We sell robot and machine axes online, mostly to small builders and repair shops, and they keep asking for a 3 N m AC servo motor with a holding brake and a resolver. It has to give 3.0 N m at standstill for as long as they like, 10.5 N m in bursts and 2.0 N m at 6,000 rpm (1,250 W). With the power off it must hold 4 N m. Their drives have a 600 V DC link, 5 A steady and 18 A peak, a 24 V brake output good for 1 A, and inputs for a two-pole resolver and a KTY84 temperature sensor. Their cables have M23 plugs, six-pole for power and brake, twelve-pole for signals, and leave in a different direction on every machine.

It bolts to a metal machine part: 96 mm square seat with its corners on a 120 mm circle, pilot 80 j6 and 3 mm high, four M6 on a 100 mm circle, screwed in from the motor's side. The shaft end is 19 k6 by 40 mm, plain, with an M6 centre thread, and takes 450 N sideways at its middle. We have 215 mm behind the seat and 105 mm above the shaft's centre, connectors included. Keep it under 6.5 kg so one person can fit it. Expect 40 °C air, no fan, dust and splashes: IP64.

It travels by parcel. In its carton it should survive a 0.8 m drop and come out with clean contacts, a shaft that runs true and the resolver still at its zero, because those are the returns that hurt us. We need 20,000 a year. An electric motor factory will build it; final assembly there is two people and one press, and nobody solders at that bench.

---

The continuous rating sizes this motor. A reducer would let me use a smaller one, but even 2:1 would mean 12,000 rpm at the motor, plus backlash and another seal. So the shaft is the output, and the rotor has to make the torque itself.

**Torque inside a 96 mm square**

The four fixing screws need the corners, so the body is a cross: 96 mm over the arms, each arm 59 mm wide, with hollows down the corners for the screw heads and the key. I give the rotor a 51 mm bore and 55 mm of toothed core. At 3.0 N m the shear in the air gap is 3.0 / (2π × 0.0255² × 0.055) = 13 kPa, and 47 kPa at peak. Both are reasonable with strong magnets and no fan.

For the winding I compare overlapping coils with one coil on each tooth. I would allow overlapping end turns about 20 mm at each end, and the motor would then pass 215 mm. Single-tooth coils stand 8.3 mm out of the core. I choose twelve teeth and eight poles, each tooth with 40 turns of 0.67 mm wire, four coils to a phase. A coil side has about 28 mm² of slot, and 40 wires of 0.74 mm over the enamel take 40 × 0.74² = 22 mm².

At 4.4 A the motor has to give 3.0 N m, or 0.68 N m/A. That means 0.68 / √3 × 628 = 247 V between phases at 6,000 rpm, and a 600 V link can give 600 / √2 = 424 V.

**Getting rid of 100 W**

A hot coil loses 8.3 W on average at stall, so twelve lose 100 W. The usual layout puts the core in an aluminium sleeve. That would be lighter, but it adds a casting and a joint between the iron and the air. I let the core be the outer wall. Its sheets are welded along the four hollows, painted outside and sealed with potting resin inside. The price is that paint and resin must keep water out of the stack.

The walls alone cannot do the cooling: about 0.073 m² × 12 W/m²K × 53 K = 46 W. The rest leaves through the flange, so the motor needs its metal mounting. I estimate the case at 53 K over the air and the coils 17 K above that, or 110 °C in a 40 °C room. If the rotor stops in the worst position, one phase's coils lose twice as much and reach about 40 + 53 + 2 × 17 = 127 °C, where class F insulation allows 155 °C. The case itself reaches 40 + 53 = 93 °C at standstill and over 125 - 17 = 108 °C at full speed, enough to burn a hand, so its warning label carries the hot-surface sign, and the instructions must ask for a guard wherever people can reach it.

**Rotor**

Sixteen NdFeB magnets sit in two rings of eight on a laminated core. The cogging repeats every 15°, so I offset the rings by half of that, 7.5°. At 6,000 rpm a 9 g magnet pulls outward with about 0.009 × 0.023 × 628² = 82 N. Eight of them put 8 × 82 / (2π) = 104 N of hoop tension into a glass bandage of 27.5 × 0.3 mm, or 13 MPa. The bandage is 50.2 mm across, which leaves 0.4 mm to the bore.

So small a gap needs good centring. Four toothless sheets at each end of the core form an 82 mm register, ground from the bore in one setting with the end faces. The castings enter it with 0.04 mm of play.

**Shaft, bearings and brake**

The bearings are 124 mm apart, and the side load acts 35 mm ahead of the front one. That bearing sees 450 × 159 / 124 = 577 N and the rear one 127 N. A 6204 with a catalogue rating of about 12.7 kN then has a basic life near 30,000 hours at full speed. The shaft is C45. Its worst bending is in the 19.5 mm relief behind the front bearing: 15.1 N m over 729 mm³, or 21 MPa.

The rear 6203 is fixed. The front bearing floats against a 90 N wave washer, so the shaft can grow and the stack can vary by half a sheet. Rubbing seals on the front bearing and an O-ring round it close the shaft end. The rear bearing lies inside and has non-contact seals, which waste less power.

A bought permanent-magnet brake holds 4 N m without current. It could go behind the rear bearing, but its leads would then share a space with the resolver's. I put it in front, between winding and bearing, where phase and brake leads stay together and the bearing wall keeps the signal leads apart. The brake body is centred on the bearing's outer ring and clamps it, so no separate retainer is needed. The temperature probe has a long closed stem that carries its leads through that wall.

**Connectors and returns**

With the pads at 49 mm, 56 mm remain above them. A straight receptacle, its plug and a cable bend would not fit. Angled M23 receptacles do, and they swivel 270° to suit each machine. Their swivels are 55 mm apart and each barrel reaches 40 mm, so with a plug on, neither can point at the other.

Push-on caps keep the contacts clean in transit. The resolver sits in a pilot, is turned to electrical zero and held by three clamps with locked screws. The closed brake keeps the shaft from turning in the carton. If the carton lets through 50 g, the 1.4 kg rotor pushes with about 690 N, which a 6203 stands, with a static rating of about 4.7 kN. The exposed connectors, each on four M3 screws, worry me more, so the carton must carry the motor by its flange and body.

**Making and joining it**

At 20,000 a year, die-cast A380 suits the front shield, rear housing, resolver housing and cover. Each takes draft and gets its fits turned afterwards. The motor uses 110 toothed stator sheets and 112 rotor sheets, over two million of each a year, so both come from progressive dies in 0.5 mm electrical steel. The winding's end rings and the brake shroud are moulded in PPS-GF40, which stands the heat.

Four M5 × 130 tie screws clamp the core between the front shield and the rear housing. At about 6 kN each and a friction of 0.1 they hold 2.4 kN, while peak torque asks 10.5 / 0.048 = 219 N at their radius. Each of the body's four seams has a 1.5 mm O-ring in a 1.15 mm groove.

All soldering happens on the stator before potting. At the final bench the connectors arrive with leads and plugs crimped on, and the plugs drop through a 19 mm way under each connector. The earth lead runs unbroken to its own screw on the bearing wall.

Assembly has one awkward moment, when the magnets meet the iron. The front shield and stator run over the standing rotor on rails, and the shaft end is 7 mm into the front bearing before the first magnet reaches the teeth. The rear housing follows, with the earth lead already screwed down inside it, then the resolver, its housing, the plugs, the connectors and the cover. For service, the cover and resolver housing come off without disturbing the shaft.

**Check against the brief**

- 3.0 N m at standstill: to be tested; I estimate 3.1 N m with warm magnets.
- 10.5 N m peak: to be tested hot. At 15 A I estimate 10.3 N m, about 2% too little, so I set the drive's peak to 16 A. That gives 10.3 × 16 / 15 = 11.0 N m, or 10.3 + 0.5 × 10.3 / 15 = 10.6 N m if the last ampere adds only half its share. The magnets must first pass a hot test at the drive's full 18 A; until then the limit stays at 15 A and the peak is missed.
- 2.0 N m at 6,000 rpm: the back-EMF takes 247 of the 424 V, but the winding's inductive drop is still to be worked out; heat to be tested, with the winding estimated at 125 °C and the bearings up to 115 °C. Grease life needs the same test.
- Brake: to be tested hot. Its magnets weaken beside the warm winding, and with a brake that holds 4 N m only when cold a hanging axis could slip. So I order it for 4 N m at 125 °C, about as hot as I expect the winding to be. A larger one won't fit its shroud, and the maker must still confirm that he can supply it in this size; it opens on 24 V and 0.5 A.
- Drive: met for the brake, at 0.5 A of 1 A, and for the sensor. The motor should take 4.4 A of the 5 A steady and 16 A of the 18 A peak, if the torque tests bear that out. The resolver has two poles as asked, but its 7 V at 10 kHz must be compared with what your drives supply.
- Cables: met for both plugs. Direction is only partly met: each connector loses at least a quarter turn on the side that faces the other, and one may have to be swung clear before the other can turn fully. Can a cable bound for the blocked side, or for the rear within your 215 mm, start out sideways and bend round?
- Seat and shaft end: met, with a 96 mm square on 120 mm, a pilot 80 j6 × 3 mm, four 7 mm holes for M6 on 100 mm, and a plain 19 k6 × 40 mm end with its M6 thread.
- 450 N sideways: met. Even if the relief's corners triple the 21 MPa, that is 63 MPa, and C45 stands about 250 MPa in rotating bending.
- Room: partly met, 194 mm to the cover's screw heads, up to 207 mm with the capped signal connector turned towards the rear, and 91 mm up to the caps. A cable that leaves to the rear needs more.
- Mass: met. The pieces add up to about 5.8 kg of the 6.5 kg allowed, though I aimed for 5.4 kg.
- IP64 and the 0.8 m drop: to be tested. There is no separate shaft seal, so the front bearing's seals decide the first, along with the paint and resin on the stack.
- No soldering at final assembly: met.
- 20,000 a year: the tooling suits it, but final assembly is to be tested. Two people at 1,700 hours each have 2 × 1,700 / 20,000 = 0.17 hours, or 10 minutes of work, for each motor. Cost is not worked out.

The model below doesn't free the connectors' blocked sides. I hold back its release for your answer on the cables, since a no would move the connectors on their castings, and also for the brake maker's word and the hot test of the magnets.

design.py (build123d, millimetres) builds the pieces and their assembly, and ends with product, the parts list, where each made piece names the folder of its shop programs. Its other words: bodies: what moves as one, the first standing still; joins: how the copies of a body hold; joints: a tree, each at 0 in the pose drawn; after: joints that move first; holds_by: the pair that keeps a setting, or hand, or load; flexible: thin and springy; cables: drawn only; order: each copy with the way it comes from, and how far; show: about six seconds of the product at work; stands: false if it is held, hung or bolted down; mounted: what a wall, door or bench holds; in_place: wound, tied or threaded where it sits; yearly: how many are made in a year; spec: the ratings, loads, sizes and flows of such a product; drives: what moves each axis; tools: tool points with their payload. Part 1 of 2:

FILE: design.py
"""Permanent-magnet AC servo motor, 96 mm flange, 3 N m, with holding brake and resolver.

The pieces are drawn with z along the shaft, from the flange to the rear, and y upward.
"""

import functools
import math

from build123d import *


# Body: a cross, hollowed at the corners for the fixing screws
FRAME = 96
ARM = 59
HOLLOW_R = 7
EDGE_R = 2
STACK_AT, REAR_AT, RESOLVER_HOUSING_AT, COVER_AT, LENGTH = 28, 87, 148, 183, 191  # seams, from the flange face
REAR_L = RESOLVER_HOUSING_AT - REAR_AT
RESOLVER_HOUSING_L = COVER_AT - RESOLVER_HOUSING_AT
COVER_L = LENGTH - COVER_AT

# Die castings
DRAFT = 0.6  # outside
CORE_DRAFT = 1.3
PIN_DRAFT = 1
STOCK = 0.5  # on machined faces
CAST_R = 1  # inside corners
ROOM_R = 39.3  # room for the end turns, with a lobe into each arm
LOBE_TOP, LOBE_NARROW, LOBE_WIDE, LOBE_SLANT = 42.7, 12.5, 24.2, 30
LOBE_R, LOBE_BLEND = 3, 8
ROOM_MORE = 0.6  # in the front shield and resolver housing, to keep their corners thin
RIB = 4
REGISTER_D, REGISTER_L = 82, 2  # centres the castings on the stack
SPIGOT_PLAY, SPIGOT_L = 0.04, 1.8
LEAD_IN = 0.4
EDGE_BREAK = 0.3  # on the cut edges that a hand meets
CORD, GROOVE_W, GROOVE_DEEP, GROOVE_OFF = 1.5, 2, 1.15, 2.8  # O-rings

# Flange: IEC 60072 FF100, pilot 80 j6, four holes for M6
FLANGE_T, FLANGE_D, FLANGE_EDGE = 10, 120, 0.8
FIXING_PCD, FIXING_D = 100, 7
HEAD_SEAT_D, HEAD_SEAT = 12, 6.5  # spot-faced round each hole from behind, for an ISO 4762 head on an ISO 7092 washer
CORNER_POCKET_D = 13.8  # cored into the back of each corner, in line with its hollow
PILOT_D, PILOT_L = 80, 3
RECESS_D, RECESS_FLOOR = 74, 3
HUB_D, HUB_FACE = 53, 1
HUB_NOSE_D, HUB_NOSE_AT = 50.4, 19.5  # where the hub reaches into the potted winding
SHIELD_FLOOR, SHIELD_RIB_TOP = 6, 18

# Screws: one to each arm, like a pinwheel
TIE_AT, TIE_L, TIE_HOLE = (42, -23), 130, 5.5  # M5, from the rear housing into the front shield
TIE_NOTCH = (37.5, 15.5, 7, 9)  # floor, side, corner radius, length
TIE_RELIEF = 10
HOUSING_SCREW_AT, HOUSING_SCREW_L = (42.5, 24), 30  # M4, resolver housing
HOUSING_NOTCH = (38, 19, 4.5, 12)
COVER_SCREW_AT, COVER_SCREW_L = (42.5, -24), 14  # M4
COVER_NOTCH = (38, 19.5, 4.5, 1)
CORED_D = 6.8  # mouth of the cored holes in the corners
M4_HOLE, M3_HOLE = 4.5, 3.4
PITCH = {3: 0.5, 4: 0.7, 5: 0.8, 6: 1}
TIE_TAP, TIE_DRILL = 10.5, 13.2  # depths below the relief
M4_TAP, M4_DRILL = 8.4, 10.6
M3_TAP, M3_DRILL = 4.8, 5.6  # blind, so that no water gets in under a connector

# Bearings (bore, outside, width, over the inner ring): the front one floats and its rubbing seals close the motor, the rear one is fixed
FRONT_BEARING, FRONT_BEARING_AT = (20, 47, 14, 28.6), 8  # 6204-2RS C3
REAR_BEARING, REAR_BEARING_AT = (17, 40, 12, 24.4), 133  # 6203-2RZ C3
REAR_SEAL_GAP = 0.2  # inside the sealed housing, its seals need not rub
FRONT_BEARING_END = FRONT_BEARING_AT + FRONT_BEARING[2]
REAR_BEARING_END = REAR_BEARING_AT + REAR_BEARING[2]
SEAT_PLAY = 0.02  # H7 bores
WAVE_OD, WAVE_ID, WAVE_T, WAVE_HIGH = 46.6, 39.2, 0.6, 2.2
SHIM_OD, SHIM_ID, SHIM_T = 46.8, 37, 0.5  # picked on assembly, to give the wave washer its working height
BORE_CLIP_GROOVE, BORE_CLIP_SLOT, BORE_CLIP_T = 49.5, 1.85, 1.75  # DIN 472, 47
SHAFT_CLIP_GROOVE, SHAFT_CLIP_SLOT, SHAFT_CLIP_T = 16.2, 1.1, 1  # DIN 471, 17
FLOAT = 0.8  # room for half a lamination in the stack's length, and for the shaft to grow
LIP_D, LIP_T = 40, 1.5  # the wave washer's shoulder
SEAT_GROOVE_D, SEAT_GROOVE_AT = 49.5, 11  # an O-ring seals the floating seat and keeps the outer ring from creeping
BORE_CLIP_AT = FRONT_BEARING_AT - FLOAT - BORE_CLIP_SLOT
SHIM_AT = FRONT_BEARING_END + WAVE_HIGH
LIP_AT = SHIM_AT + SHIM_T
HUB_END = LIP_AT + LIP_T

# Bearing wall of the rear housing
WALL_T = 4
BOSS_D, SHOULDER_D = 48, 34
SCREW_BOSS_D, SCREW_BOSS_L = 9, 14
DISC_D, DISC_L = 75, 3  # centres the resolver housing
WINDOW_D, WINDOW_AT = 6.8, (32.5, 60)  # for the temperature probe: radius, angle
GUARD_OD, GUARD_ID, GUARD_OVER = 7, 5, 1  # lines the window and steadies the probe
EARTH_AT, EARTH_HEADING = (31, 106), 20  # on the wall's front side
RIM_T = 4  # front rim of the resolver housing
COVER_WALL = 3.5

# Stator core: stacked on a mandrel and welded along its four hollows, which earths every sheet
SHEET = 0.5
TEETH = 12
BORE_D, TOOTH_W, SLOT_MOUTH = 51, 7.2, 2.6
SHOE_AT, YOKE_AT, SLOT_R = 26.8, 35.5, 0.5  # along a tooth, from the axis
LIGHTENING_AT, LIGHTENING_D = (41.5, 22.5), 8  # in each arm, outside the flux
REGISTER_SHEETS = round(REGISTER_L / SHEET)
CORE_AT, CORE_END = STACK_AT + REGISTER_L, REAR_AT - REGISTER_L
CORE_L, CORE_MID = CORE_END - CORE_AT, (CORE_AT + CORE_END) / 2
STATOR_SHEETS = round(CORE_L / SHEET)
TOOTH_ANGLES = [(k + 0.5) * 360 / TEETH for k in range(TEETH)]
SLOT_ANGLES = [k * 360 / TEETH for k in range(TEETH)]

# Winding: 40 turns of 0.67 mm wire on each tooth, tight on the liner and potted, 1.2 ohms a phase; heights are from the core's end
# At 4.4 A a hot coil loses 8.3 W and passes 0.5 W/K to the iron: 17 K over a case that is 53 K over the air, of 100 K allowed
LINER_T, WEDGE_T, CUFF = 0.2, 0.25, 3  # liners and wedges stand out of the core by the cuff
WINDING_IN, WINDING_OUT, WINDING_HALF = SHOE_AT + LINER_T + WEDGE_T, YOKE_AT - LINER_T, TOOTH_W / 2 + LINER_T
CROWN, END_TURN, COIL_GAP, COIL_R = 1.5, 3.8, 2.2, 5  # the winding needle runs in the gap
SADDLE = CUFF + CROWN
BOBBIN_OD, BOBBIN_ID, BOBBIN_HIGH, BOBBIN_PLAY = 76, 51.4, 8, 0.05
CHEEK_T, CHEEK_HALF = 1, 5.4
SADDLE_POCKET = (7, 4.5, 31.8)  # length, width, middle along the tooth
PEG_D, PEG_L, PEG_R, PEG_FIT = 2, 3, 36.8, 0.06
WIRE_D, WRAP_L = 0.74, 2  # over the enamel; each end of a coil is wrapped round a pin
PIN_D, PIN_L, PIN_DEEP, PIN_AT = 1, 8, 3, (36.7, 2.6)  # along and across a tooth
PIN_FIT = 0.1  # a pin's foot is knurled, and its ribs bite this much; drawn plain
BOARD_OD, BOARD_ID, BOARD_T, BOARD_RISE = BOBBIN_OD, 54, 1.6, 10.5
BOARD_AT, BOARD_TOP = CORE_END + BOARD_RISE, CORE_END + BOARD_RISE + BOARD_T
POST_AT, POST_T, POST_W, GUIDE_HIGH = 36.85, 1, 3, 13.5
REST_ANGLES, GUIDE_ANGLES = (30, 120, 210, 300), (0, 150, 240)  # the board lies on the rests; the guides are uneven, so that it fits one way only
PIN_HOLE, LEG_D, LEG_HOLE, LEG_PLACES = 1.3, 1.1, 1.4, ((32.2, 84), (36.2, 90), (32.2, 96))  # the phase socket's legs U, V, W: radius, angle
SHROUD_ID, SHROUD_T, SHROUD_END, EYE_D = 57.6, 1.5, 110.2, 8  # stands between the leads and the brake's turning parts
POTTING_D, POTTING_FRONT, POTTING_REAR = 77, 9.5, 14

# Temperature probe: its tip lies between two end turns, and its closed stem carries its leads out of the winding's room
PROBE_D, PROBE_TIP_D, PROBE_FROM, PROBE_STEM_AT, PROBE_END = 5, 3, 89.5, 95, 158
PROBE_HOLE = PROBE_D + 0.2
PROBE_PLUG_D, PROBE_PLUG_L, PROBE_PLUG_ON, PROBE_FLAT = 6.6, 14, 5, 0.7

# Keyed and latched plugs on the connectors' leads: width, thickness, length, poles in a row, rows
PHASE_PLUG, BRAKE_PLUG, RESOLVER_PLUG = (15, 5.5, 13, 3, 1), (6.5, 4, 14, 2, 1), (7, 5, 14, 3, 2)
PLUG_IN, PLUG_KEY, PLUG_PLAY, BARB = 6, 1.4, 0.05, (2.4, 0.4, 1.5)  # barb: width, height, length
SOCKET_WALL, SOCKET_FLOOR = 0.9, 4
SOCKET_L = SOCKET_FLOOR + PLUG_IN
PHASE_SOCKET_AT, BRAKE_SOCKET_AT = (106.5, 31), 113.9  # both face up, under the power connector: along, and the first one's height
SOCKET_FOOT = (12, 6.5)

# Rotor: 8 poles in two rings, skewed against cogging
POLES, SKEW = 8, 7.5
ROTOR_L, ROTOR_D = 56, 42.5
ROTOR_SHEETS = round(ROTOR_L / SHEET)
PACK_SHEETS = ROTOR_SHEETS // 2
PACK_PLAY = 0.06  # the packs are bonded on the shaft, and driven by its key
LOCK_D, LOCK_H, LOCK_FIT = 2, 0.3, 0.02  # half-sheared pegs lock each sheet into the next; the last ones lie in the balancing rings' holes
ROTOR_AT = CORE_MID - ROTOR_L / 2
POLE_RIB_W, POLE_RIB_H = 1.6, 0.8
MAGNET_L, MAGNET_T, MAGNET_EDGE, MAGNET_ARC, BOND = 27.5, 3.5, 1.4, 40, 0.05
MAGNET_D = ROTOR_D + 2 * (BOND + MAGNET_T)
BANDAGE_T = 0.3
RING_T, RING_HOLE, RING_PCD, RING_HOLES = 2.5, 3.5, 37, 12

# Brake: permanent magnet, 4 N m
BRAKE_D, BRAKE_L, BRAKE_FLANGE_D, BRAKE_FLANGE_T = 56, 24, 70, 7
BRAKE_PCD, BRAKE_FIRST, BRAKE_SCREW_L = 61, 30, 25
BRAKE_HUB_D, BRAKE_HUB_L, ARMATURE_T, BRAKE_GAP = 24, 35, 4, 0.3
BRAKE_HUB_AT = REAR_BEARING_AT - BRAKE_HUB_L
BRAKE_NOTCH = 8  # the flange's cut-out for leads, in line with the window
BRAKE_PILOT, BRAKE_DRAW = 1.3, 0.2  # it is centred on the rear bearing, and stands off the boss so that it clamps the ring

# Resolver, size 21 (2.062 inches across), and its clamps
RESOLVER_D, RESOLVER_BODY_D, RESOLVER_L, RESOLVER_BORE, RESOLVER_ROTOR_D = 52.4, 48, 23, 12, 27
CLAMP_T, CLAMP_W, CLAMP_TOE, CLAMP_HEEL, CLAMP_R, CLAMP_FIRST = 4, 9, 5, 6.3, 29.5, 10
HEEL_H, HEEL_AT, HEEL_DRAFT = 0.5, 3, 10
CLAMP_SCREW_L = 10  # tightened to 0.6 N m
RESOLVER_END = RESOLVER_HOUSING_AT + RESOLVER_L

# Shaft: end 19 k6 x 40 to DIN 748, centre hole DIN 332 DS M6
END_D, END_L, END_FIT = 19, 40, 0.01
CENTRE_TAP, CENTRE_DRILL, CENTRE_SINK = 16, 21, 8
COLLAR_D, CORE_SEAT_D = 26, 22
BEARING_FIT, RING_FIT = 0.01, 0.04  # interference
NUT_D, NUT_PITCH, NUT_T, NUT_RELIEF_D, SHAFT_END = 10, 1, 8.4, 8.4, 184
RELIEF_W, RELIEF_DEEP, SHAFT_CHAMFER = 2, 0.25, 0.5
SEAT_LEAD = (0.35, 1.3)  # leads the front bearing on: deep, long
PACK_BORE = CORE_SEAT_D + RING_FIT + PACK_PLAY
REAR_CENTRE_D = 4
ROTOR_KEY = (6, 56, 3.5, 2.8)  # DIN 6885: width, length, depth in shaft and hub
KEYWAY_W = ROTOR_KEY[0] + 0.05  # D10, in the laminations
BRAKE_KEY = (5, 32, 3, 2.3)  # fills the hub's keyway, to keep the rotor in balance
BRAKE_KEY_AT = (BRAKE_HUB_AT + RELIEF_W + REAR_BEARING_AT) / 2

# Angled M23 connectors
PAD_TOP, PAD_CAST, POWER_PAD_W, SIGNAL_PAD_W = 49, 49.7, 52, 30
POWER_AT, POWER_SWIVEL = (108.5, 0), 17  # along and across; degrees from pointing at the flange
SIGNAL_AT, SIGNAL_SWIVEL = (163.5, 7), -19
SWIVEL = 270
BASE_W, BASE_T, BASE_R, BASE_PITCH, BASE_SCREW_L = 28, 4, 2, 22.6, 8  # the usual 28 mm flange, with holes on a 32 mm circle
COLLAR_TOP, TURRET_D = 11.5, 27
GASKET_OD, GASKET_ID, GASKET_T, GASKET_SEAT_D, GASKET_DEEP = 23.5, 18.5, 1.5, 24, 1.2
SCREW_RIB_AT, SCREW_RIB_D = 43.8, 7  # under the blind threads
WAY_D, WAY_L, NECK_BORE = 19, 14, 16  # for the plugs and their leads
NECK_D, BARREL_D, BARREL_AT = 23.5, 25, 28
LID_W, LID_R, LID_AHEAD, LID_SLANT = 24, 9, 3, 30
SLEEVE_D, SLEEVE_FROM, SLEEVE_TO = 26.5, 11, 21
OCTAGON_AF, OCTAGON_L = 28, 2
DIMPLE_D, DIMPLE_DEEP, DIMPLE_AT = 6, 1.2, (8, 35)  # in each flank of the lid: ahead of the swivel, degrees above the barrel's middle
SEAM_W = 0.5
THREAD_D, THREAD_FROM, MOUTH = 23, 26, 40  # M23 x 1
INSERT_D, INSERT_FROM, INSERT_TO, CRIMP_AT, CONTACT_R = 19, 14, 26, 10, 5.5
CAP_D, CAP_L, CAP_RIM_D, CAP_T, CAP_GRIP = 25, 15.5, 28.5, 1.2, 0.4

# Labels; the rating label is left blank
FILM = 0.2
RATING_SIZE, RATING_AT = (64, 44), 47
WARNING_SIDE, WARNING_AT = 27, (117, 2)
WARNING_RIM, PRINT = 1.5, 0.05

LOW = (Align.CENTER, Align.CENTER, Align.MIN)


def polar(radius, angle):
    return radius * math.cos(math.radians(angle)), radius * math.sin(math.radians(angle))


def spun(point, angle):
    """The point turned about the origin."""
    c, s = polar(1, angle)
    return (point[0] * c - point[1] * s, point[0] * s + point[1] * c, *point[2:])


def pinwheel(point):
    """The same place in each of the four arms."""
    return [spun(point, 90 * k) for k in range(4)]


def thirds(radius, first):
    return [polar(radius, first + 120 * k) for k in range(3)]


def rounded_polygon(corners):
    """A sketch through corners (x, y, radius)."""
    with BuildSketch() as shape:
        Polygon(*[c[:2] for c in corners], align=None)
        for radius in sorted({c[2] for c in corners} - {0}):
            fillet([v for v in shape.vertices() if any(c[2] == radius and math.dist((v.X, v.Y), c[:2]) < 1e-4 for c in corners)], radius)
    return shape.sketch


def half_section(points):
    """A sketch through (radius, z), to be revolved about z."""
    with BuildSketch(Plane.XZ) as shape:
        Polygon(*points, align=None)
    return shape.sketch


def drafted(sketch, start, end, angle, tip=0):
    """A prism from z = start to z = end that narrows by the draft angle; tip rounds its far edge."""
    with BuildPart() as prism:
        extrude(sketch, amount=abs(end - start), dir=(0, 0, 1), taper=angle)
        if tip:
            fillet(prism.edges().group_by(Axis.Z)[-1], tip)
    return Pos(0, 0, start) * (prism.part if end > start else prism.part.mirror(Plane.XY))


def cone(d, start, end, angle=CORE_DRAFT, tip=0):
    """A drafted boss or core pin, d across at z = start."""
    with BuildSketch() as disc:
        Circle(d / 2)
    return drafted(disc.sketch, start, end, angle, tip)


def roots(part, reach, z):
    """The edges round the foot of a boss that stands on the floor at z."""
    return [edge for edge in part.edges() if all(abs(p.Z - z) < 1e-4 and math.hypot(p.X, p.Y) < reach + 0.1 for p in (edge @ 0, edge @ 0.5, edge @ 1))]


def rims(part, z):
    """The full circles that lie at z, from the smallest to the largest."""
    return part.edges().filter_by(GeomType.CIRCLE).filter_by(lambda edge: edge.is_closed and abs(edge.arc_center.Z - z) < 1e-4).sort_by(SortBy.RADIUS)


def tapped(d, tap, drill):
    """A blind tapped hole from z = 0 downward, with its tap drill's point."""
    core = (d - PITCH[d]) / 2
    with BuildPart() as hole:
        revolve(half_section([(0, 0), (d / 2, 0), (d / 2, -tap), (core, -tap), (core, -drill), (0, -drill - core * math.tan(math.radians(20)))]), Axis.Z)
    return hole.part


def cross_corners():
    arm = [(FRAME / 2, -ARM / 2, EDGE_R), (FRAME / 2, ARM / 2, EDGE_R), (ARM / 2, ARM / 2, HOLLOW_R)]
    return [spun(c, 90 * k) for k in range(4) for c in arm]


def cross():
    return rounded_polygon(cross_corners())


def lobe_side(half, slant, grow):
    """Where the arcs and the line of a lobe's side meet, from its top down to the round of the room."""
    normal, along = Vector(*polar(1, 90 - slant)), Vector(*polar(1, -slant))
    out = normal.dot(Vector(LOBE_TOP, half))
    tip = Vector(LOBE_TOP - LOBE_R, half - LOBE_R * math.tan(math.radians(45 - slant / 2)))
    blend = normal * (out + LOBE_BLEND) + along * math.sqrt((ROOM_R + LOBE_BLEND) ** 2 - (out + LOBE_BLEND) ** 2)
    points = [tip + Vector(LOBE_R + grow, 0), tip + normal * (LOBE_R + grow), blend - normal * (LOBE_BLEND - grow), blend.normalized() * (ROOM_R + grow)]
    return [(p.X, p.Y) for p in points]


def room_path(wide, grow=0):
    """Inside of the castings, anticlockwise, as (x, y, radius of the arc that ends there; 0 for a line).
    Each lobe slants past a screw on one side, and if wide it fills the arm's other corner."""
    slanted = lobe_side(LOBE_NARROW, LOBE_SLANT, grow)
    points = [(x, -y) for x, y in reversed(slanted)] + (lobe_side(LOBE_WIDE, 0, grow) if wide else slanted)
    radii = [ROOM_R + grow, grow - LOBE_BLEND, 0, LOBE_R + grow, 0, LOBE_R + grow, 0, grow - LOBE_BLEND]
    return [spun((*p, r), 90 * k) for k in range(4) for p, r in zip(points, radii)]


def room(wide, grow=0):
    path = room_path(wide, grow)
    with BuildSketch() as shape:
        with BuildLine():
            for start, (x, y, radius) in zip(path[-1:] + path, path):
                if radius:
                    RadiusArc(start[:2], (x, y), -radius)
                else:
                    Line(start[:2], (x, y))
        make_face()
    return shape.sketch


def groove(wide):
    """The O-ring's groove round the room."""
    return room(wide, GROOVE_OFF + GROOVE_W / 2) - room(wide, GROOVE_OFF - GROOVE_W / 2)


def notches(size, screw, face):
    """Room for four screw heads, open to the side and to the rear face."""
    floor, side, radius, length = size
    hand, far = math.copysign(1, screw[1]), FRAME / 2 + 5
    corners = [(floor, hand * side, radius), (far, hand * side, 0), (far, hand * (ARM / 2 + 7), 0), (floor, hand * (ARM / 2 + 7), 0)]
    with BuildPart() as cuts:
        with PolarLocations(0, 4):
            add(drafted(rounded_polygon(corners[:: int(hand)]), face + 1, face - length, PIN_DRAFT))
    return cuts.part


def spigot_cut(way):
    """What the tool takes off a joint face at z = 0 and round its spigot, which points along way."""
    r, far = (REGISTER_D - SPIGOT_PLAY) / 2, FLANGE_D / 2
    points = [(far, 0), (r, 0), (r, SPIGOT_L - LEAD_IN), (r - LEAD_IN, SPIGOT_L), (ROOM_R - 2, SPIGOT_L), (ROOM_R - 2, SPIGOT_L + 1), (far, SPIGOT_L + 1)]
    return half_section([(x, way * z) for x, z in points])


def pad(across, width, length):
    """A raised seat for a connector, as cast."""
    with BuildSketch() as strip:
        with Locations((across, PAD_CAST)):
            Rectangle(width, 4, align=(Align.CENTER, Align.MAX))
    return drafted(strip.sketch, -STOCK, length, DRAFT)


def pad_outline(part):
    """The rim of the pad's milled face."""
    return part.faces().sort_by(Axis.Y)[-1].outer_wire()


def seat_plane(at, start):
    """A connector's seat on the casting that starts at that seam."""
    return Plane((at[1], PAD_TOP, at[0] - start), x_dir=(0, 0, 1), z_dir=(0, 1, 0))


BASE_HOLES = pinwheel((BASE_PITCH / 2, BASE_PITCH / 2))


def screw_ribs(at, floor, end):
    """A rib along the top of the room under each row of a connector's screws."""
    with BuildPart() as ribs:
        with Locations(*[(at[1] + side * BASE_PITCH / 2, SCREW_RIB_AT) for side in (-1, 1)]):
            add(cone(SCREW_RIB_D, floor, end))
    return ribs.part


@functools.cache
def front_shield_casting():
    back = STACK_AT + STOCK
    with BuildSketch() as flange:
        Rectangle(FRAME, FRAME)
        Circle(FLANGE_D / 2, mode=Mode.INTERSECT)
        fillet(flange.vertices(), EDGE_R)
    with BuildSketch() as ribs:
        Rectangle(2 * LOBE_TOP + 3, RIB)
        Rectangle(RIB, 2 * LOBE_TOP + 3)
    with BuildPart() as casting:
        add(drafted(cross(), FLANGE_EDGE, back, DRAFT))
        add(drafted(flange.sketch, FLANGE_EDGE, FLANGE_T, DRAFT))
        add(drafted(flange.sketch, FLANGE_EDGE, -STOCK, 45))
        add(cone(PILOT_D + 3 * STOCK, -STOCK, -PILOT_L - STOCK, 3))
        add(cone(REGISTER_D + 3 * STOCK, back, back + SPIGOT_L, 3))
        add(drafted(room(True, ROOM_MORE), back + SPIGOT_L, SHIELD_FLOOR, CORE_DRAFT, CAST_R), mode=Mode.SUBTRACT)
        add(drafted(ribs.sketch, SHIELD_FLOOR - 1, SHIELD_RIB_TOP, 2))
        add(cone(RECESS_D, -PILOT_L - STOCK, RECESS_FLOOR, 2, CAST_R), mode=Mode.SUBTRACT)
        add(cone(HUB_D + 0.4, RECESS_FLOOR, HUB_FACE - STOCK, 3))
        add(cone(HUB_D + 0.4, RECESS_FLOOR, HUB_NOSE_AT))
        add(cone(HUB_NOSE_D, HUB_NOSE_AT, HUB_END + STOCK))
        fillet(roots(casting, HUB_D / 2 + 1, RECESS_FLOOR) + roots(casting, HUB_D / 2 + 1, SHIELD_FLOOR), CAST_R)
        add(cone(FRONT_BEARING[1] - STOCK, HUB_FACE - STOCK, LIP_AT - STOCK), mode=Mode.SUBTRACT)
        add(cone(LIP_D - 2 * STOCK, LIP_AT - STOCK, HUB_END + STOCK, 3), mode=Mode.SUBTRACT)
        with PolarLocations(FIXING_PCD / 2, 4, 45):
            add(cone(FIXING_D - STOCK, -STOCK, HEAD_SEAT + STOCK), mode=Mode.SUBTRACT)
        with Locations(*pinwheel((ARM / 2 + HOLLOW_R, ARM / 2 + HOLLOW_R))):
            add(cone(CORNER_POCKET_D, FLANGE_T, HEAD_SEAT + STOCK, 3), mode=Mode.SUBTRACT)
        with Locations(*pinwheel(TIE_AT)):
            add(cone(CORED_D - 0.4, back, STACK_AT - TIE_RELIEF, 2), mode=Mode.SUBTRACT)
            add(cone(4, STACK_AT - TIE_RELIEF, STACK_AT - TIE_RELIEF - TIE_DRILL + STOCK, 1.5), mode=Mode.SUBTRACT)
    return casting.part


def make_front_shield():
    seat, far, clip = (FRONT_BEARING[1] + SEAT_PLAY) / 2, FLANGE_D / 2 + 1, BORE_CLIP_AT
    with BuildPart() as shield:
        add(front_shield_casting())
        revolve(half_section([(far, 0), (PILOT_D / 2, 0), (PILOT_D / 2, LEAD_IN - PILOT_L), (PILOT_D / 2 - LEAD_IN, -PILOT_L), (0, -PILOT_L), (0, -PILOT_L - 1), (far, -PILOT_L - 1)]), Axis.Z, mode=Mode.SUBTRACT)
        revolve(half_section([(0, 0), (HUB_D / 2 + 1, 0), (HUB_D / 2 + 1, HUB_FACE), (seat + LEAD_IN, HUB_FACE), (seat, HUB_FACE + LEAD_IN),
                              (seat, clip), (BORE_CLIP_GROOVE / 2, clip), (BORE_CLIP_GROOVE / 2, clip + BORE_CLIP_SLOT), (seat, clip + BORE_CLIP_SLOT),
                              (seat, SEAT_GROOVE_AT), (SEAT_GROOVE_D / 2, SEAT_GROOVE_AT), (SEAT_GROOVE_D / 2, SEAT_GROOVE_AT + GROOVE_W), (seat, SEAT_GROOVE_AT + GROOVE_W),
                              (seat, LIP_AT), (LIP_D / 2, LIP_AT), (LIP_D / 2, HUB_END), (HUB_D / 2 + 1, HUB_END), (HUB_D / 2 + 1, STACK_AT), (0, STACK_AT)]), Axis.Z, mode=Mode.SUBTRACT)
        revolve(Pos(0, 0, STACK_AT) * spigot_cut(1), Axis.Z, mode=Mode.SUBTRACT)
        extrude(Pos(0, 0, STACK_AT) * groove(True), amount=GROOVE_DEEP, dir=(0, 0, -1), mode=Mode.SUBTRACT)
        with PolarLocations(FIXING_PCD / 2, 4, 45):
            Cylinder(FIXING_D / 2, FLANGE_T, align=LOW, mode=Mode.SUBTRACT)
            with Locations((0, 0, HEAD_SEAT)):
                Cylinder(HEAD_SEAT_D / 2, STACK_AT, align=LOW, mode=Mode.SUBTRACT)
        with Locations(*pinwheel((*TIE_AT, STACK_AT - TIE_RELIEF))):
            add(tapped(5, TIE_TAP, TIE_DRILL), mode=Mode.SUBTRACT)
        chamfer([edge for edge in rims(shield, 0) if abs(edge.radius - FIXING_D / 2) < 1e-4], EDGE_BREAK)
        recess, hub, c = rims(shield, -PILOT_L)[0].radius, rims(shield, HUB_FACE)[-1].radius, EDGE_BREAK
        revolve(half_section([(recess + c, -PILOT_L), (recess - c, -PILOT_L), (recess - c, 2 * c - PILOT_L)]), Axis.Z, mode=Mode.SUBTRACT)
        revolve(half_section([(hub - c, HUB_FACE), (hub + c, HUB_FACE), (hub + c, HUB_FACE + 2 * c)]), Axis.Z, mode=Mode.SUBTRACT)
    return shield.part


BOSS_FACE = REAR_BEARING_AT + BRAKE_PILOT + BRAKE_DRAW - REAR_AT  # in the rear housing, from its front face
BOSS_FLOOR = REAR_BEARING_END - REAR_AT
WALL_FACE = REAR_L - WALL_T
DISC_FACE = REAR_L + DISC_L
TIE_SEAT = REAR_L - TIE_NOTCH[3]
TIE_MEET = 30  # where the core pins of the tie holes meet


@functools.cache
def rear_housing_casting():
    back, top = REAR_L + STOCK, BOSS_FACE - STOCK
    with BuildSketch() as boss:
        Circle(BOSS_D / 2 + 0.3)
        with PolarLocations(BRAKE_PCD / 2, 3, BRAKE_FIRST):
            Circle(SCREW_BOSS_D / 2 + 0.3)
            Rectangle(SCREW_BOSS_D, SCREW_BOSS_D + 0.6, align=(Align.MAX, Align.CENTER))
        fillet([v for v in boss.vertices() if abs(math.hypot(v.X, v.Y) - BOSS_D / 2 - 0.3) < 1e-4 and abs(v.Y) > 1], 2 * CAST_R)
    with BuildPart() as casting:
        add(drafted(cross(), -STOCK, back, DRAFT))
        add(pad(POWER_AT[1], POWER_PAD_W, back))
        add(cone(REGISTER_D + 3 * STOCK, -STOCK, -STOCK - SPIGOT_L, 3))
        add(cone(DISC_D + 3 * STOCK, back, DISC_FACE + STOCK, 3))
        add(drafted(room(True), -STOCK - SPIGOT_L, WALL_FACE, CORE_DRAFT, CAST_R), mode=Mode.SUBTRACT)
        add(screw_ribs(POWER_AT, WALL_FACE + 1, POWER_AT[0] - REAR_AT - BASE_W / 2))
        add(drafted(boss.sketch, WALL_FACE, top, CORE_DRAFT))
        fillet(roots(casting, ROOM_R - 4, WALL_FACE), CAST_R)
        with Locations(*pinwheel(HOUSING_SCREW_AT)):
            add(cone(SCREW_BOSS_D + 0.4, WALL_FACE + 1, REAR_L - SCREW_BOSS_L))
        add(cone(REAR_BEARING[1] - 2 * STOCK, top, BOSS_FLOOR - STOCK), mode=Mode.SUBTRACT)
        add(cone(SHOULDER_D - 2 * STOCK, BOSS_FLOOR - STOCK, back), mode=Mode.SUBTRACT)
        add(cone(RESOLVER_D - 2 * STOCK, DISC_FACE + STOCK, back, 3), mode=Mode.SUBTRACT)
        add(notches(TIE_NOTCH, TIE_AT, REAR_L), mode=Mode.SUBTRACT)
        with Locations(*pinwheel(TIE_AT)):
            add(cone(CORED_D, -STOCK, TIE_MEET, PIN_DRAFT), mode=Mode.SUBTRACT)
            add(cone(TIE_HOLE + 0.6, TIE_SEAT, TIE_MEET, 0.75), mode=Mode.SUBTRACT)
        with Locations(*pinwheel(HOUSING_SCREW_AT)):
            add(cone(3, back, REAR_L - M4_TAP, 1.5), mode=Mode.SUBTRACT)
        with Locations(*thirds(BRAKE_PCD / 2, BRAKE_FIRST)):
            add(cone(M4_HOLE - 0.4, top, WALL_FACE + 1, 1.5), mode=Mode.SUBTRACT)
            add(cone(M4_HOLE - 0.4, DISC_FACE + STOCK, WALL_FACE + 1, 2.5), mode=Mode.SUBTRACT)
        with Locations(polar(*WINDOW_AT)):
            add(cone(WINDOW_D - STOCK, WALL_FACE, DISC_FACE + STOCK, 2), mode=Mode.SUBTRACT)
    return casting.part


def connector_seat(at, start):
    """What is milled and drilled for a connector: the face of its pad, the gasket's seat, the way for its leads and four threads."""
    with BuildPart() as cuts:
        with Locations(seat_plane(at, start)):
            Box(2 * FRAME, FRAME, 2, align=LOW)
            Cylinder(GASKET_SEAT_D / 2, GASKET_DEEP, align=(Align.CENTER, Align.CENTER, Align.MAX))
            Cylinder(WAY_D / 2, WAY_L, align=(Align.CENTER, Align.CENTER, Align.MAX))
            with Locations(*BASE_HOLES):
                add(tapped(3, M3_TAP, M3_DRILL))
    return cuts.part


def make_rear_housing():
    seat, pilot, far = (REAR_BEARING[1] + SEAT_PLAY) / 2, (RESOLVER_D + SEAT_PLAY) / 2, FLANGE_D / 2
    disc, reach = (DISC_D - SPIGOT_PLAY) / 2, (BRAKE_PCD + SCREW_BOSS_D) / 2 + 1
    with BuildPart() as housing:
        add(rear_housing_casting())
        revolve(spigot_cut(-1), Axis.Z, mode=Mode.SUBTRACT)
        revolve(half_section([(0, BOSS_FACE - 1), (reach, BOSS_FACE - 1), (reach, BOSS_FACE), (seat + LEAD_IN, BOSS_FACE), (seat, BOSS_FACE + LEAD_IN), (seat, BOSS_FLOOR),
                              (SHOULDER_D / 2, BOSS_FLOOR), (SHOULDER_D / 2, REAR_L), (pilot, REAR_L), (pilot, DISC_FACE - LEAD_IN), (pilot + LEAD_IN, DISC_FACE),
                              (disc - LEAD_IN, DISC_FACE), (disc, DISC_FACE - LEAD_IN), (disc, REAR_L), (far, REAR_L), (far, DISC_FACE + 1), (0, DISC_FACE + 1)]), Axis.Z, mode=Mode.SUBTRACT)
        extrude(groove(True), amount=GROOVE_DEEP, dir=(0, 0, 1), mode=Mode.SUBTRACT)
        add(connector_seat(POWER_AT, REAR_AT), mode=Mode.SUBTRACT)
        with Locations(*pinwheel((*HOUSING_SCREW_AT, REAR_L))):
            add(tapped(4, M4_TAP, M4_DRILL), mode=Mode.SUBTRACT)
        with BuildSketch(Plane.XY.offset(BOSS_FACE)):
            with Locations(*thirds(BRAKE_PCD / 2, BRAKE_FIRST)):
                Circle(M4_HOLE / 2)
        extrude(amount=DISC_FACE - BOSS_FACE, mode=Mode.SUBTRACT)
        with BuildSketch(Plane.XY.offset(WALL_FACE)):
            with Locations(*thirds(CLAMP_R, CLAMP_FIRST)):
                Circle(3 / 2)
            with Locations(polar(*EARTH_AT)):
                Circle(4 / 2)
            with Locations(polar(*WINDOW_AT)):
                Circle(WINDOW_D / 2)
        extrude(amount=DISC_FACE - WALL_FACE, mode=Mode.SUBTRACT)
        chamfer(pad_outline(housing).edges(), EDGE_BREAK)
    return housing.part


HOUSING_SEAT = RESOLVER_HOUSING_L - HOUSING_NOTCH[3]
POCKET_L = 26.5  # cored under the cover's threads


@functools.cache
def resolver_housing_casting():
    back = RESOLVER_HOUSING_L + STOCK
    with BuildPart() as casting:
        add(drafted(cross(), -STOCK, back, DRAFT))
        add(pad(SIGNAL_AT[1], SIGNAL_PAD_W, SIGNAL_AT[0] - RESOLVER_HOUSING_AT + SIGNAL_PAD_W / 2))
        add(drafted(room(False, ROOM_MORE), back, RIM_T, CORE_DRAFT, CAST_R), mode=Mode.SUBTRACT)
        add(screw_ribs(SIGNAL_AT, RIM_T - 1, SIGNAL_AT[0] - RESOLVER_HOUSING_AT + BASE_W / 2))
        add(cone(DISC_D - 2 * STOCK, RIM_T, -STOCK, 3), mode=Mode.SUBTRACT)
        add(notches(HOUSING_NOTCH, HOUSING_SCREW_AT, RESOLVER_HOUSING_L), mode=Mode.SUBTRACT)
        with Locations(*pinwheel(HOUSING_SCREW_AT)):
            add(cone(CORED_D - 0.4, -STOCK, HOUSING_SEAT - RIM_T, 1.5), mode=Mode.SUBTRACT)
            add(cone(M4_HOLE + 0.2, HOUSING_SEAT, HOUSING_SEAT - RIM_T, 1.5), mode=Mode.SUBTRACT)
        with Locations(*pinwheel(COVER_SCREW_AT)):
            add(cone(CORED_D - 0.4, -STOCK, POCKET_L, 1.5), mode=Mode.SUBTRACT)
            add(cone(3, back, POCKET_L, 1.5), mode=Mode.SUBTRACT)
    return casting.part


def make_resolver_housing():
    back, far, bore, register = RESOLVER_HOUSING_L, FLANGE_D / 2, DISC_D / 2, REGISTER_D / 2
    with BuildPart() as housing:
        add(resolver_housing_casting())
        revolve(half_section([(0, -1), (far, -1), (far, 0), (bore + GROOVE_W, 0), (bore + GROOVE_W, GROOVE_DEEP), (bore, GROOVE_DEEP), (bore, RIM_T + 1), (0, RIM_T + 1)]), Axis.Z, mode=Mode.SUBTRACT)
        revolve(half_section([(0, back - REGISTER_L), (register, back - REGISTER_L), (register, back - LEAD_IN), (register + LEAD_IN, back), (far, back), (far, back + 1), (0, back + 1)]), Axis.Z, mode=Mode.SUBTRACT)
        add(connector_seat(SIGNAL_AT, RESOLVER_HOUSING_AT), mode=Mode.SUBTRACT)
        with Locations(*pinwheel((*COVER_SCREW_AT, POCKET_L))):
            Cylinder(4 / 2, back - POCKET_L, align=LOW, mode=Mode.SUBTRACT)
        chamfer(pad_outline(housing).edges(), EDGE_BREAK)
    return housing.part


COVER_SEAT = COVER_L - COVER_NOTCH[3]


@functools.cache
def cover_casting():
    with BuildPart() as casting:
        add(drafted(cross(), -STOCK, COVER_L, 2 * DRAFT, CAST_R))
        add(cone(REGISTER_D + 3 * STOCK, -STOCK, -STOCK - SPIGOT_L, 3))
        add(drafted(room(False), -STOCK - SPIGOT_L, COVER_L - COVER_WALL, 3, CAST_R), mode=Mode.SUBTRACT)
        add(notches(COVER_NOTCH, COVER_SCREW_AT, COVER_L), mode=Mode.SUBTRACT)
        with Locations(*pinwheel(COVER_SCREW_AT)):
            add(cone(M4_HOLE + 0.5, -STOCK, COVER_SEAT, 2), mode=Mode.SUBTRACT)
    return casting.part


def make_cover():
    with BuildPart() as cover:
        add(cover_casting())
        revolve(spigot_cut(-1), Axis.Z, mode=Mode.SUBTRACT)
        extrude(groove(False), amount=GROOVE_DEEP, dir=(0, 0, 1), mode=Mode.SUBTRACT)
    return cover.part


def slot_corners(lined=0):
    """The winding slot that lies along +x, between two teeth, open to the bore; inside a lining, if that is given."""
    half, mouth, flank, r = 180 / TEETH, SLOT_MOUTH / 2, TOOTH_W / 2 + lined, SLOT_R - lined
    inner, outer = SHOE_AT + lined, YOKE_AT - lined
    shoe = (inner - mouth * math.sin(math.radians(half))) / math.cos(math.radians(half))
    side = [(BORE_D / 2 - 1, mouth, 0), (shoe, mouth, 0), spun((inner, -flank, r), half), spun((outer, -flank, r), half)]
    return [(x, -y, r) for x, y, r in side] + [(outer / math.cos(math.radians(half)), 0, r)] + side[::-1]


PEG_PLACES = pinwheel(polar(PEG_R, 45))


def make_stator_lamination():
    with BuildPart() as lamination:
        with BuildSketch():
            add(cross())
            Circle(BORE_D / 2, mode=Mode.SUBTRACT)
            with PolarLocations(0, TEETH):
                add(rounded_polygon(slot_corners()), mode=Mode.SUBTRACT)
            with Locations(*pinwheel(TIE_AT)):
                Circle(TIE_HOLE / 2, mode=Mode.SUBTRACT)
            with Locations(*pinwheel(LIGHTENING_AT)):
                Circle(LIGHTENING_D / 2, mode=Mode.SUBTRACT)
            with Locations(*PEG_PLACES):
                Circle(PEG_D / 2, mode=Mode.SUBTRACT)
        extrude(amount=SHEET)
    return lamination.part


def make_register_lamination():
    with BuildPart() as lamination:
        with BuildSketch():
            add(cross())
            Circle(REGISTER_D / 2, mode=Mode.SUBTRACT)
            with Locations(*pinwheel(TIE_AT)):
                Circle(TIE_HOLE / 2, mode=Mode.SUBTRACT)
        extrude(amount=SHEET)
    return lamination.part


def make_slot_liner():
    with BuildPart() as liner:
        with BuildSketch():
            add(rounded_polygon(slot_corners()))
            add(rounded_polygon(slot_corners(LINER_T)), mode=Mode.SUBTRACT)
        extrude(amount=CORE_L + 2 * CUFF, dir=(0, 0, 1))
    return liner.part


@functools.cache
def make_slot_wedge():
    """A strip folded to a T: its arms close the mouth of the slot along +x, and its doubled stem parts the two phases."""
    half, under, tip = 180 / TEETH, SHOE_AT + LINER_T, WINDING_HALF + SLOT_R
    c, s = polar(1, half)
    side = [spun((under, -tip), half), spun((WINDING_IN, -tip), half), ((WINDING_IN - WEDGE_T * s) / c, WEDGE_T), (WINDING_OUT / c - WEDGE_T, WEDGE_T)]
    with BuildPart() as wedge:
        with BuildSketch():
            Polygon((under / c, 0), *[(x, -y) for x, y in side], *side[::-1], align=None)
        extrude(amount=CORE_L + 2 * CUFF, dir=(0, 0, 1))
    return wedge.part


def saddle_pockets():
    """Each saddle is cored from below."""
    length, width, middle = SADDLE_POCKET
    with BuildPart() as pockets:
        with BuildSketch():
            with PolarLocations(middle, TEETH, TOOTH_ANGLES[0]):
                RectangleRounded(length, width, 1)
        extrude(amount=CUFF)
    return pockets.part


@functools.cache
def make_bobbin_end():
    """One ring covers a whole end of the core and backs the liners' cuffs. Each tooth has a saddle for the wire, between a cheek and the outer wall."""
    flank, shoe, yoke = TOOTH_W / 2 - BOBBIN_PLAY, SHOE_AT - BOBBIN_PLAY, YOKE_AT + BOBBIN_PLAY
    with BuildSketch() as cheek:
        with Locations((shoe, 0)):
            Rectangle(CHEEK_T, 2 * CHEEK_HALF, align=(Align.MAX, Align.CENTER))
    with BuildSketch() as wall:
        Circle(BOBBIN_OD / 2)
        add(rounded_polygon([(*polar(yoke / math.cos(math.pi / TEETH), angle), SLOT_R + BOBBIN_PLAY) for angle in SLOT_ANGLES]), mode=Mode.SUBTRACT)
    with BuildPart() as saddle:
        with BuildSketch(Plane.YZ.offset(shoe - CHEEK_T / 2)):
            with Locations((0, SADDLE)):
                RectangleRounded(2 * flank, SADDLE, CROWN, align=(Align.CENTER, Align.MAX))
        extrude(amount=yoke - shoe + CHEEK_T)
    with BuildPart() as bobbin:
        with BuildSketch():
            Circle(BOBBIN_OD / 2)
            Circle(BOBBIN_ID / 2, mode=Mode.SUBTRACT)
            with PolarLocations(0, TEETH):
                add(rounded_polygon(slot_corners(-BOBBIN_PLAY)), mode=Mode.SUBTRACT)
        extrude(amount=CUFF)
        add(drafted(wall.sketch, CUFF, BOBBIN_HIGH, DRAFT))
        with PolarLocations(0, TEETH, TOOTH_ANGLES[0]):
            add(drafted(cheek.sketch, CUFF, BOBBIN_HIGH, DRAFT))
            add(saddle.part)
        add(saddle_pockets(), mode=Mode.SUBTRACT)
        with Locations(*PEG_PLACES):
            Cylinder((PEG_D + PEG_FIT) / 2, PEG_L, align=(Align.CENTER, Align.CENTER, Align.MAX))
        chamfer(bobbin.edges().group_by(Axis.Z)[0], LEAD_IN)
    return bobbin.part


def pin_places(angle):
    """Start and end of the coil at that angle."""
    return [spun((PIN_AT[0], side * PIN_AT[1]), angle) for side in (-1, 1)]


PIN_PLACES = [place for angle in TOOTH_ANGLES for place in pin_places(angle)]


@functools.cache
def make_terminal_ring():
    """The rear end's ring has holes for the pins as well, and rests and guides for the board."""
    with BuildSketch() as post:
        with Locations((POST_AT, 0)):
            Rectangle(POST_T, POST_W, align=(Align.MIN, Align.CENTER))
    with BuildPart() as ring:
        add(make_bobbin_end())
        with Locations(*[Rot(0, 0, angle) for angle in REST_ANGLES]):
            add(drafted(post.sketch, BOBBIN_HIGH, BOARD_RISE, DRAFT))
        with Locations(*[Rot(0, 0, angle) for angle in GUIDE_ANGLES]):
            add(drafted(post.sketch, BOBBIN_HIGH, GUIDE_HIGH, DRAFT, LEAD_IN))
        with Locations(*[(*place, BOBBIN_HIGH - PIN_DEEP) for place in PIN_PLACES]):
            Cylinder((PIN_D - PIN_FIT) / 2, PIN_DEEP, align=LOW, mode=Mode.SUBTRACT)
    return ring.part


def make_terminal_pin():
    with BuildPart() as pin:
        Cylinder(PIN_D / 2, PIN_L, align=LOW)
        chamfer(pin.edges().filter_by(GeomType.CIRCLE), 0.3)
    return pin.part


@functools.cache
def coil_outside():
    """The room that the winding of the tooth along +x takes, about the middle of the stack, with its two ends wrapped round their pins."""
    wall = CORE_L / 2 + BOBBIN_HIGH
    side = [(at, at * math.tan(math.pi / TEETH) - COIL_GAP / 2) for at in (WINDING_IN, WINDING_OUT)]
    with BuildPart() as coil:
        with BuildSketch():
            Polygon(*[(x, -y) for x, y in side], *side[::-1], align=None)
        extrude(amount=CORE_L / 2 + SADDLE + END_TURN, both=True)
        fillet(coil.edges().filter_by(lambda edge: abs((edge % 0).X) > 0.5), COIL_R)
        with Locations(*[(*place, wall) for place in pin_places(0)]):
            Cylinder(PIN_D / 2 + WIRE_D, WRAP_L, align=LOW)
        with BuildSketch(Plane.YZ.offset(PIN_AT[0])):
            with Locations(*[(across, wall + WRAP_L / 4) for _, across in pin_places(0)]):
                Circle(WIRE_D / 2)
        extrude(amount=-WRAP_L)
    return coil.part


def make_coil():
    with BuildPart() as coil:
        add(coil_outside())
        with BuildSketch(Plane.YZ.offset(WINDING_IN)):
            RectangleRounded(2 * WINDING_HALF, CORE_L + 2 * SADDLE, CROWN)
        extrude(amount=WINDING_OUT - WINDING_IN, mode=Mode.SUBTRACT)
        fillet(coil.faces().filter_by(Plane.YZ).sort_by(SortBy.AREA).filter_by_position(Axis.X, WINDING_OUT - 0.01, WINDING_OUT + 0.01)[-1].inner_wires()[0].edges(), SLOT_R - LINER_T)
        with Locations(*[(*place, CORE_L / 2) for place in pin_places(0)]):
            Cylinder(PIN_D / 2, BOARD_RISE, align=LOW, mode=Mode.SUBTRACT)
    return coil.part


def make_connection_board():
    with BuildPart() as board:
        with BuildSketch():
            Circle(BOARD_OD / 2)
            Circle(BOARD_ID / 2, mode=Mode.SUBTRACT)
            with Locations(*[Rot(0, 0, angle) * Pos(POST_AT - 2 * BOBBIN_PLAY, 0) for angle in GUIDE_ANGLES]):
                RectangleRounded(POST_W, POST_W + 0.6, 0.5, align=(Align.MIN, Align.CENTER), mode=Mode.SUBTRACT)
            with Locations(*PIN_PLACES):
                Circle(PIN_HOLE / 2, mode=Mode.SUBTRACT)
            with Locations(*[polar(*place) for place in LEG_PLACES]):
                Circle(LEG_HOLE / 2, mode=Mode.SUBTRACT)
            with Locations(polar(*WINDOW_AT)):
                Circle(PROBE_HOLE / 2, mode=Mode.SUBTRACT)
        extrude(amount=BOARD_T)
    return board.part


def make_brake_shroud():
    """Its foot lies on the board at z = 0, centred in the board's bore and clocked by the probe. The foot's chamfer leads the rotor into the stator."""
    bore, pilot, inner, outer, high = BOBBIN_ID / 2, BOARD_ID / 2 - 2 * BOBBIN_PLAY, SHROUD_ID / 2, SHROUD_ID / 2 + SHROUD_T, SHROUD_END - BOARD_TOP
    lean = high * math.tan(math.radians(DRAFT))
    with BuildPart() as shroud:
        revolve(half_section([(bore, -BOARD_T), (pilot - LEAD_IN, -BOARD_T), (pilot, LEAD_IN - BOARD_T), (pilot, 0), (outer, 0), (outer - lean, high),
                              (inner + lean + LEAD_IN, high), (inner + lean, high - LEAD_IN), (inner, SHROUD_T), (bore + 1, SHROUD_T), (bore, SHROUD_T - 1)]), Axis.Z)
        with Locations(polar(*WINDOW_AT)):
            Cylinder(EYE_D / 2, SHROUD_T, align=LOW)
            add(cone(PROBE_HOLE + 2 * lean, high, 0, DRAFT), mode=Mode.SUBTRACT)
    return shroud.part


@functools.cache
def make_temperature_sensor():
    """Along z as it stands in the motor. The bead and its leads are sleeved, and shut in a glass-epoxy stem whose end is a socket with a keying flat."""
    tip, stem = PROBE_TIP_D / 2, PROBE_D / 2
    with BuildPart() as probe:
        revolve(half_section([(0, PROBE_FROM), (tip, PROBE_FROM), (tip, PROBE_STEM_AT), (stem, PROBE_STEM_AT), (stem, PROBE_END - 1), (stem - 0.6, PROBE_END), (0, PROBE_END)]), Axis.Z)
        fillet(probe.edges().group_by(Axis.Z)[0], tip - 0.2)
        with Locations((0, stem - PROBE_FLAT, PROBE_END - PROBE_PLUG_ON)):
            Box(PROBE_D, PROBE_D, PROBE_PLUG_ON, align=(Align.CENTER, Align.MIN, Align.MIN), mode=Mode.SUBTRACT)
    return probe.part


def make_sensor_plug():
    with BuildPart() as plug:
        Cylinder(PROBE_PLUG_D / 2, PROBE_PLUG_L, align=LOW)
        chamfer(plug.edges().group_by(Axis.Z)[-1], 1)
        with BuildSketch():
            Circle(PROBE_D / 2)
            with Locations((0, PROBE_D / 2 - PROBE_FLAT)):
                Rectangle(PROBE_D, PROBE_D, align=(Align.CENTER, Align.MIN), mode=Mode.SUBTRACT)
        extrude(amount=PROBE_PLUG_ON, mode=Mode.SUBTRACT)
    return plug.part


def plug_outline(size, play=0):
    """Keyed by one cut corner."""
    x, y = size[0] / 2 + play, size[1] / 2 + play
    return rounded_polygon([(-x, -y, 0.5), (x, -y, 0.5), (x, y - PLUG_KEY, 0), (x - PLUG_KEY, y, 0), (-x, y, 0.5)])


def pole_places(size):
    width, thickness, _, poles, rows = size
    return [((k + 0.5) * width / poles - width / 2, (row + 0.5) * thickness / rows - thickness / 2) for row in range(rows) for k in range(poles)]

def make_plug(size):
    """It stands on z = 0 and goes in downward; its contacts and its socket's are undrawn."""
    wide, high, long = BARB
    with BuildPart() as plug:
        extrude(plug_outline(size), amount=size[2], dir=(0, 0, 1))
        chamfer(plug.edges().group_by(Axis.Z)[0], 0.3)
        with BuildSketch(Plane.YZ):
            with Locations((-size[1] / 2, PLUG_IN / 2)):
                Polygon((0, 0), (0, long), (-high, long), align=None)
        extrude(amount=wide / 2, both=True)
    return plug.part


def make_socket(size):
    """It stands on z = 0, open at the top, with a window for the plug's barb."""
    wide, _, long = BARB
    with BuildPart() as socket:
        Box(size[0] + 2 * SOCKET_WALL, size[1] + 2 * SOCKET_WALL, SOCKET_L, align=LOW)
        extrude(Pos(0, 0, SOCKET_FLOOR) * plug_outline(size, PLUG_PLAY), amount=PLUG_IN, dir=(0, 0, 1), mode=Mode.SUBTRACT)
        chamfer(socket.faces().sort_by(Axis.Z)[-1].inner_wires()[0].edges(), 0.3)
        with Locations((0, 0, SOCKET_FLOOR + PLUG_IN / 2 - PLUG_PLAY)):
            Box(wide + 2 * PLUG_PLAY, size[1], long + 2 * PLUG_PLAY, align=(Align.CENTER, Align.MAX, Align.MIN), mode=Mode.SUBTRACT)
    return socket.part


def facing_up(along, height):
    return Pos(0, height, along) * Rot(-90, 0, 0)


@functools.cache
def make_phase_socket():
    """As it stands in the motor: its foot on the board, with three legs through it."""
    along, height = PHASE_SOCKET_AT
    with BuildPart() as socket:
        add(facing_up(along, height) * make_socket(PHASE_PLUG))
        with Locations((0, height, BOARD_TOP)):
            Box(*SOCKET_FOOT, along - PHASE_PLUG[1] / 2 - SOCKET_WALL - BOARD_TOP, align=(Align.CENTER, Align.MIN, Align.MIN))
        with Locations(*[(*polar(*place), BOARD_TOP) for place in LEG_PLACES]):
            Cylinder(LEG_D / 2, BOARD_T + 0.5, align=(Align.CENTER, Align.CENTER, Align.MAX))
    return socket.part


def make_potting():
    """As it stands in the motor: the resin in the slots, round both end turns and over the board. What soaks in between the wires and sheets is undrawn."""
    bore, ring, outside, skirt = BOBBIN_ID / 2, BOBBIN_OD / 2, POTTING_D / 2, SHROUD_ID / 2 + SHROUD_T
    foot, top = [(bore, CUFF), (ring, CUFF), (ring, 0), (outside, 0)], BOARD_RISE + BOARD_T
    front = foot + [(outside, POTTING_FRONT), (bore, POTTING_FRONT)]
    rear = foot + [(outside, POTTING_REAR - LEAD_IN), (outside - LEAD_IN, POTTING_REAR), (skirt, POTTING_REAR), (skirt, top), (ring, top), (ring, BOARD_RISE), (bore, BOARD_RISE)]
    with BuildPart() as resin:
        with BuildSketch(Plane.XY.offset(CORE_AT - CUFF)):
            with PolarLocations(0, TEETH):
                add(rounded_polygon(slot_corners(LINER_T)))
            Circle(bore, mode=Mode.SUBTRACT)
        extrude(amount=CORE_L + 2 * CUFF, dir=(0, 0, 1))
        revolve(half_section([(r, CORE_AT - z) for r, z in front]), Axis.Z)
        revolve(half_section([(r, CORE_END + z) for r, z in rear]), Axis.Z)
        add([Pos(0, 0, CORE_AT) * Rot(180, 0, 0) * make_bobbin_end(), Pos(0, 0, CORE_END) * make_terminal_ring()], mode=Mode.SUBTRACT)
        with Locations(*[Pos(0, 0, CORE_MID) * Rot(0, 0, angle) for angle in TOOTH_ANGLES]):
            add(coil_outside(), mode=Mode.SUBTRACT)
        with Locations(*[Pos(0, 0, CORE_AT - CUFF) * Rot(0, 0, angle) for angle in SLOT_ANGLES]):
            add(make_slot_wedge(), mode=Mode.SUBTRACT)
        with Locations(*[(*place, CORE_END + BOBBIN_HIGH - PIN_DEEP) for place in PIN_PLACES]):
            Cylinder(PIN_D / 2, PIN_L, align=LOW, mode=Mode.SUBTRACT)
        add(make_phase_socket(), mode=Mode.SUBTRACT)
        with Locations(polar(*WINDOW_AT)):
            add(make_temperature_sensor(), mode=Mode.SUBTRACT)
            with Locations((0, 0, BOARD_TOP)):
                Cylinder(EYE_D / 2, SHROUD_T, align=LOW, mode=Mode.SUBTRACT)
    return resin.part


def shaft_steps():
    """The ground diameters: (diameter, from, to), each but the core's with a relief at its shoulder."""
    return [(END_D + END_FIT, -END_L, -RELIEF_W),
            (FRONT_BEARING[0] + BEARING_FIT, 0, FRONT_BEARING_END - RELIEF_W),
            (CORE_SEAT_D + RING_FIT, ROTOR_AT - RING_T, BRAKE_HUB_AT),
            (REAR_BEARING[0] + BEARING_FIT, BRAKE_HUB_AT + RELIEF_W, RESOLVER_HOUSING_AT),
            (RESOLVER_BORE - SEAT_PLAY, RESOLVER_HOUSING_AT + RELIEF_W, RESOLVER_END - RELIEF_W)]


def make_shaft():
    end, front, core, rear, resolver = [d / 2 for d, _, _ in shaft_steps()]
    c, w, deep = SHAFT_CHAMFER, RELIEF_W, RELIEF_DEEP
    collar, clip, thread = ROTOR_AT - RING_T, REAR_BEARING_END, RESOLVER_END - RELIEF_W
    cone_l = math.sqrt(3) / 2  # depth of a 60 degree centre for each mm across
    with BuildPart() as shaft:
        revolve(half_section([
            (0, -END_L), (end - 2 * c, -END_L), (end, 2 * c - END_L), (end, -w), (end - deep, -w), (end - deep, 0),
            (front - SEAT_LEAD[0], 0), (front, SEAT_LEAD[1]), (front, FRONT_BEARING_END - w), (front - deep, FRONT_BEARING_END - w), (front - deep, FRONT_BEARING_END),
            (COLLAR_D / 2, FRONT_BEARING_END), (COLLAR_D / 2, collar), (core, collar), (core, BRAKE_HUB_AT - c), (core - c, BRAKE_HUB_AT),
            (rear - deep, BRAKE_HUB_AT), (rear - deep, BRAKE_HUB_AT + w), (rear, BRAKE_HUB_AT + w),
            (rear, clip), (SHAFT_CLIP_GROOVE / 2, clip), (SHAFT_CLIP_GROOVE / 2, clip + SHAFT_CLIP_SLOT), (rear, clip + SHAFT_CLIP_SLOT),
            (rear, RESOLVER_HOUSING_AT - c), (rear - c, RESOLVER_HOUSING_AT),
            (resolver - deep, RESOLVER_HOUSING_AT), (resolver - deep, RESOLVER_HOUSING_AT + w), (resolver, RESOLVER_HOUSING_AT + w),
            (resolver, thread - c), (resolver - c, thread), (NUT_RELIEF_D / 2, thread), (NUT_RELIEF_D / 2, RESOLVER_END), (NUT_D / 2, RESOLVER_END),
            (NUT_D / 2, SHAFT_END - 2 * c), (NUT_D / 2 - 2 * c, SHAFT_END), (REAR_CENTRE_D / 2, SHAFT_END), (0, SHAFT_END - REAR_CENTRE_D * cone_l)]), Axis.Z)
        with Locations(Location((0, 0, -END_L), (180, 0, 0))):
            add(tapped(6, CENTRE_TAP, CENTRE_DRILL), mode=Mode.SUBTRACT)
        with Locations((0, 0, -END_L)):
            Cone(CENTRE_SINK / 2, 0, CENTRE_SINK * cone_l, align=LOW, mode=Mode.SUBTRACT)
        for (width, length, depth, _), d, at in ((ROTOR_KEY, CORE_SEAT_D, CORE_MID), (BRAKE_KEY, REAR_BEARING[0], BRAKE_KEY_AT)):
            with BuildSketch(key_plane(d, depth, at)):
                SlotOverall(length, width)
            extrude(amount=width, mode=Mode.SUBTRACT)
    return shaft.part


def key_plane(d, depth, at):
    """The floor of a keyway on top of the shaft."""
    return Plane((0, d / 2 - depth, at), x_dir=(0, 0, 1), z_dir=(0, 1, 0))


def make_key(width, length):
    with BuildPart() as key:
        with BuildSketch():
            SlotOverall(length, width)
        extrude(amount=width)
        chamfer(key.edges().group_by(Axis.Z)[0] + key.edges().group_by(Axis.Z)[-1], 0.3)
    return key.part


POLE_RIB_FIRST = 180 / POLES + SKEW / 2  # half the skew off the keyway, so that a pack turned over gives the whole skew
LOCK_PLACES = pinwheel((RING_PCD / 2, 0))


def make_rotor_lamination():
    with BuildPart() as lamination:
        with BuildSketch():
            Circle(ROTOR_D / 2)
            with PolarLocations(ROTOR_D / 2, POLES, POLE_RIB_FIRST):
                Rectangle(2 * POLE_RIB_H, POLE_RIB_W)
            Circle(PACK_BORE / 2, mode=Mode.SUBTRACT)
            RectangleRounded(KEYWAY_W, CORE_SEAT_D / 2 + ROTOR_KEY[3], 0.3, align=(Align.CENTER, Align.MIN), mode=Mode.SUBTRACT)
        extrude(amount=SHEET)
        with Locations(*LOCK_PLACES):
            Cylinder((LOCK_D + LOCK_FIT) / 2, LOCK_H, align=(Align.CENTER, Align.CENTER, Align.MAX))
            with Locations((0, 0, SHEET - LOCK_H)):
                Cylinder(LOCK_D / 2, LOCK_H, align=LOW, mode=Mode.SUBTRACT)
    return lamination.part
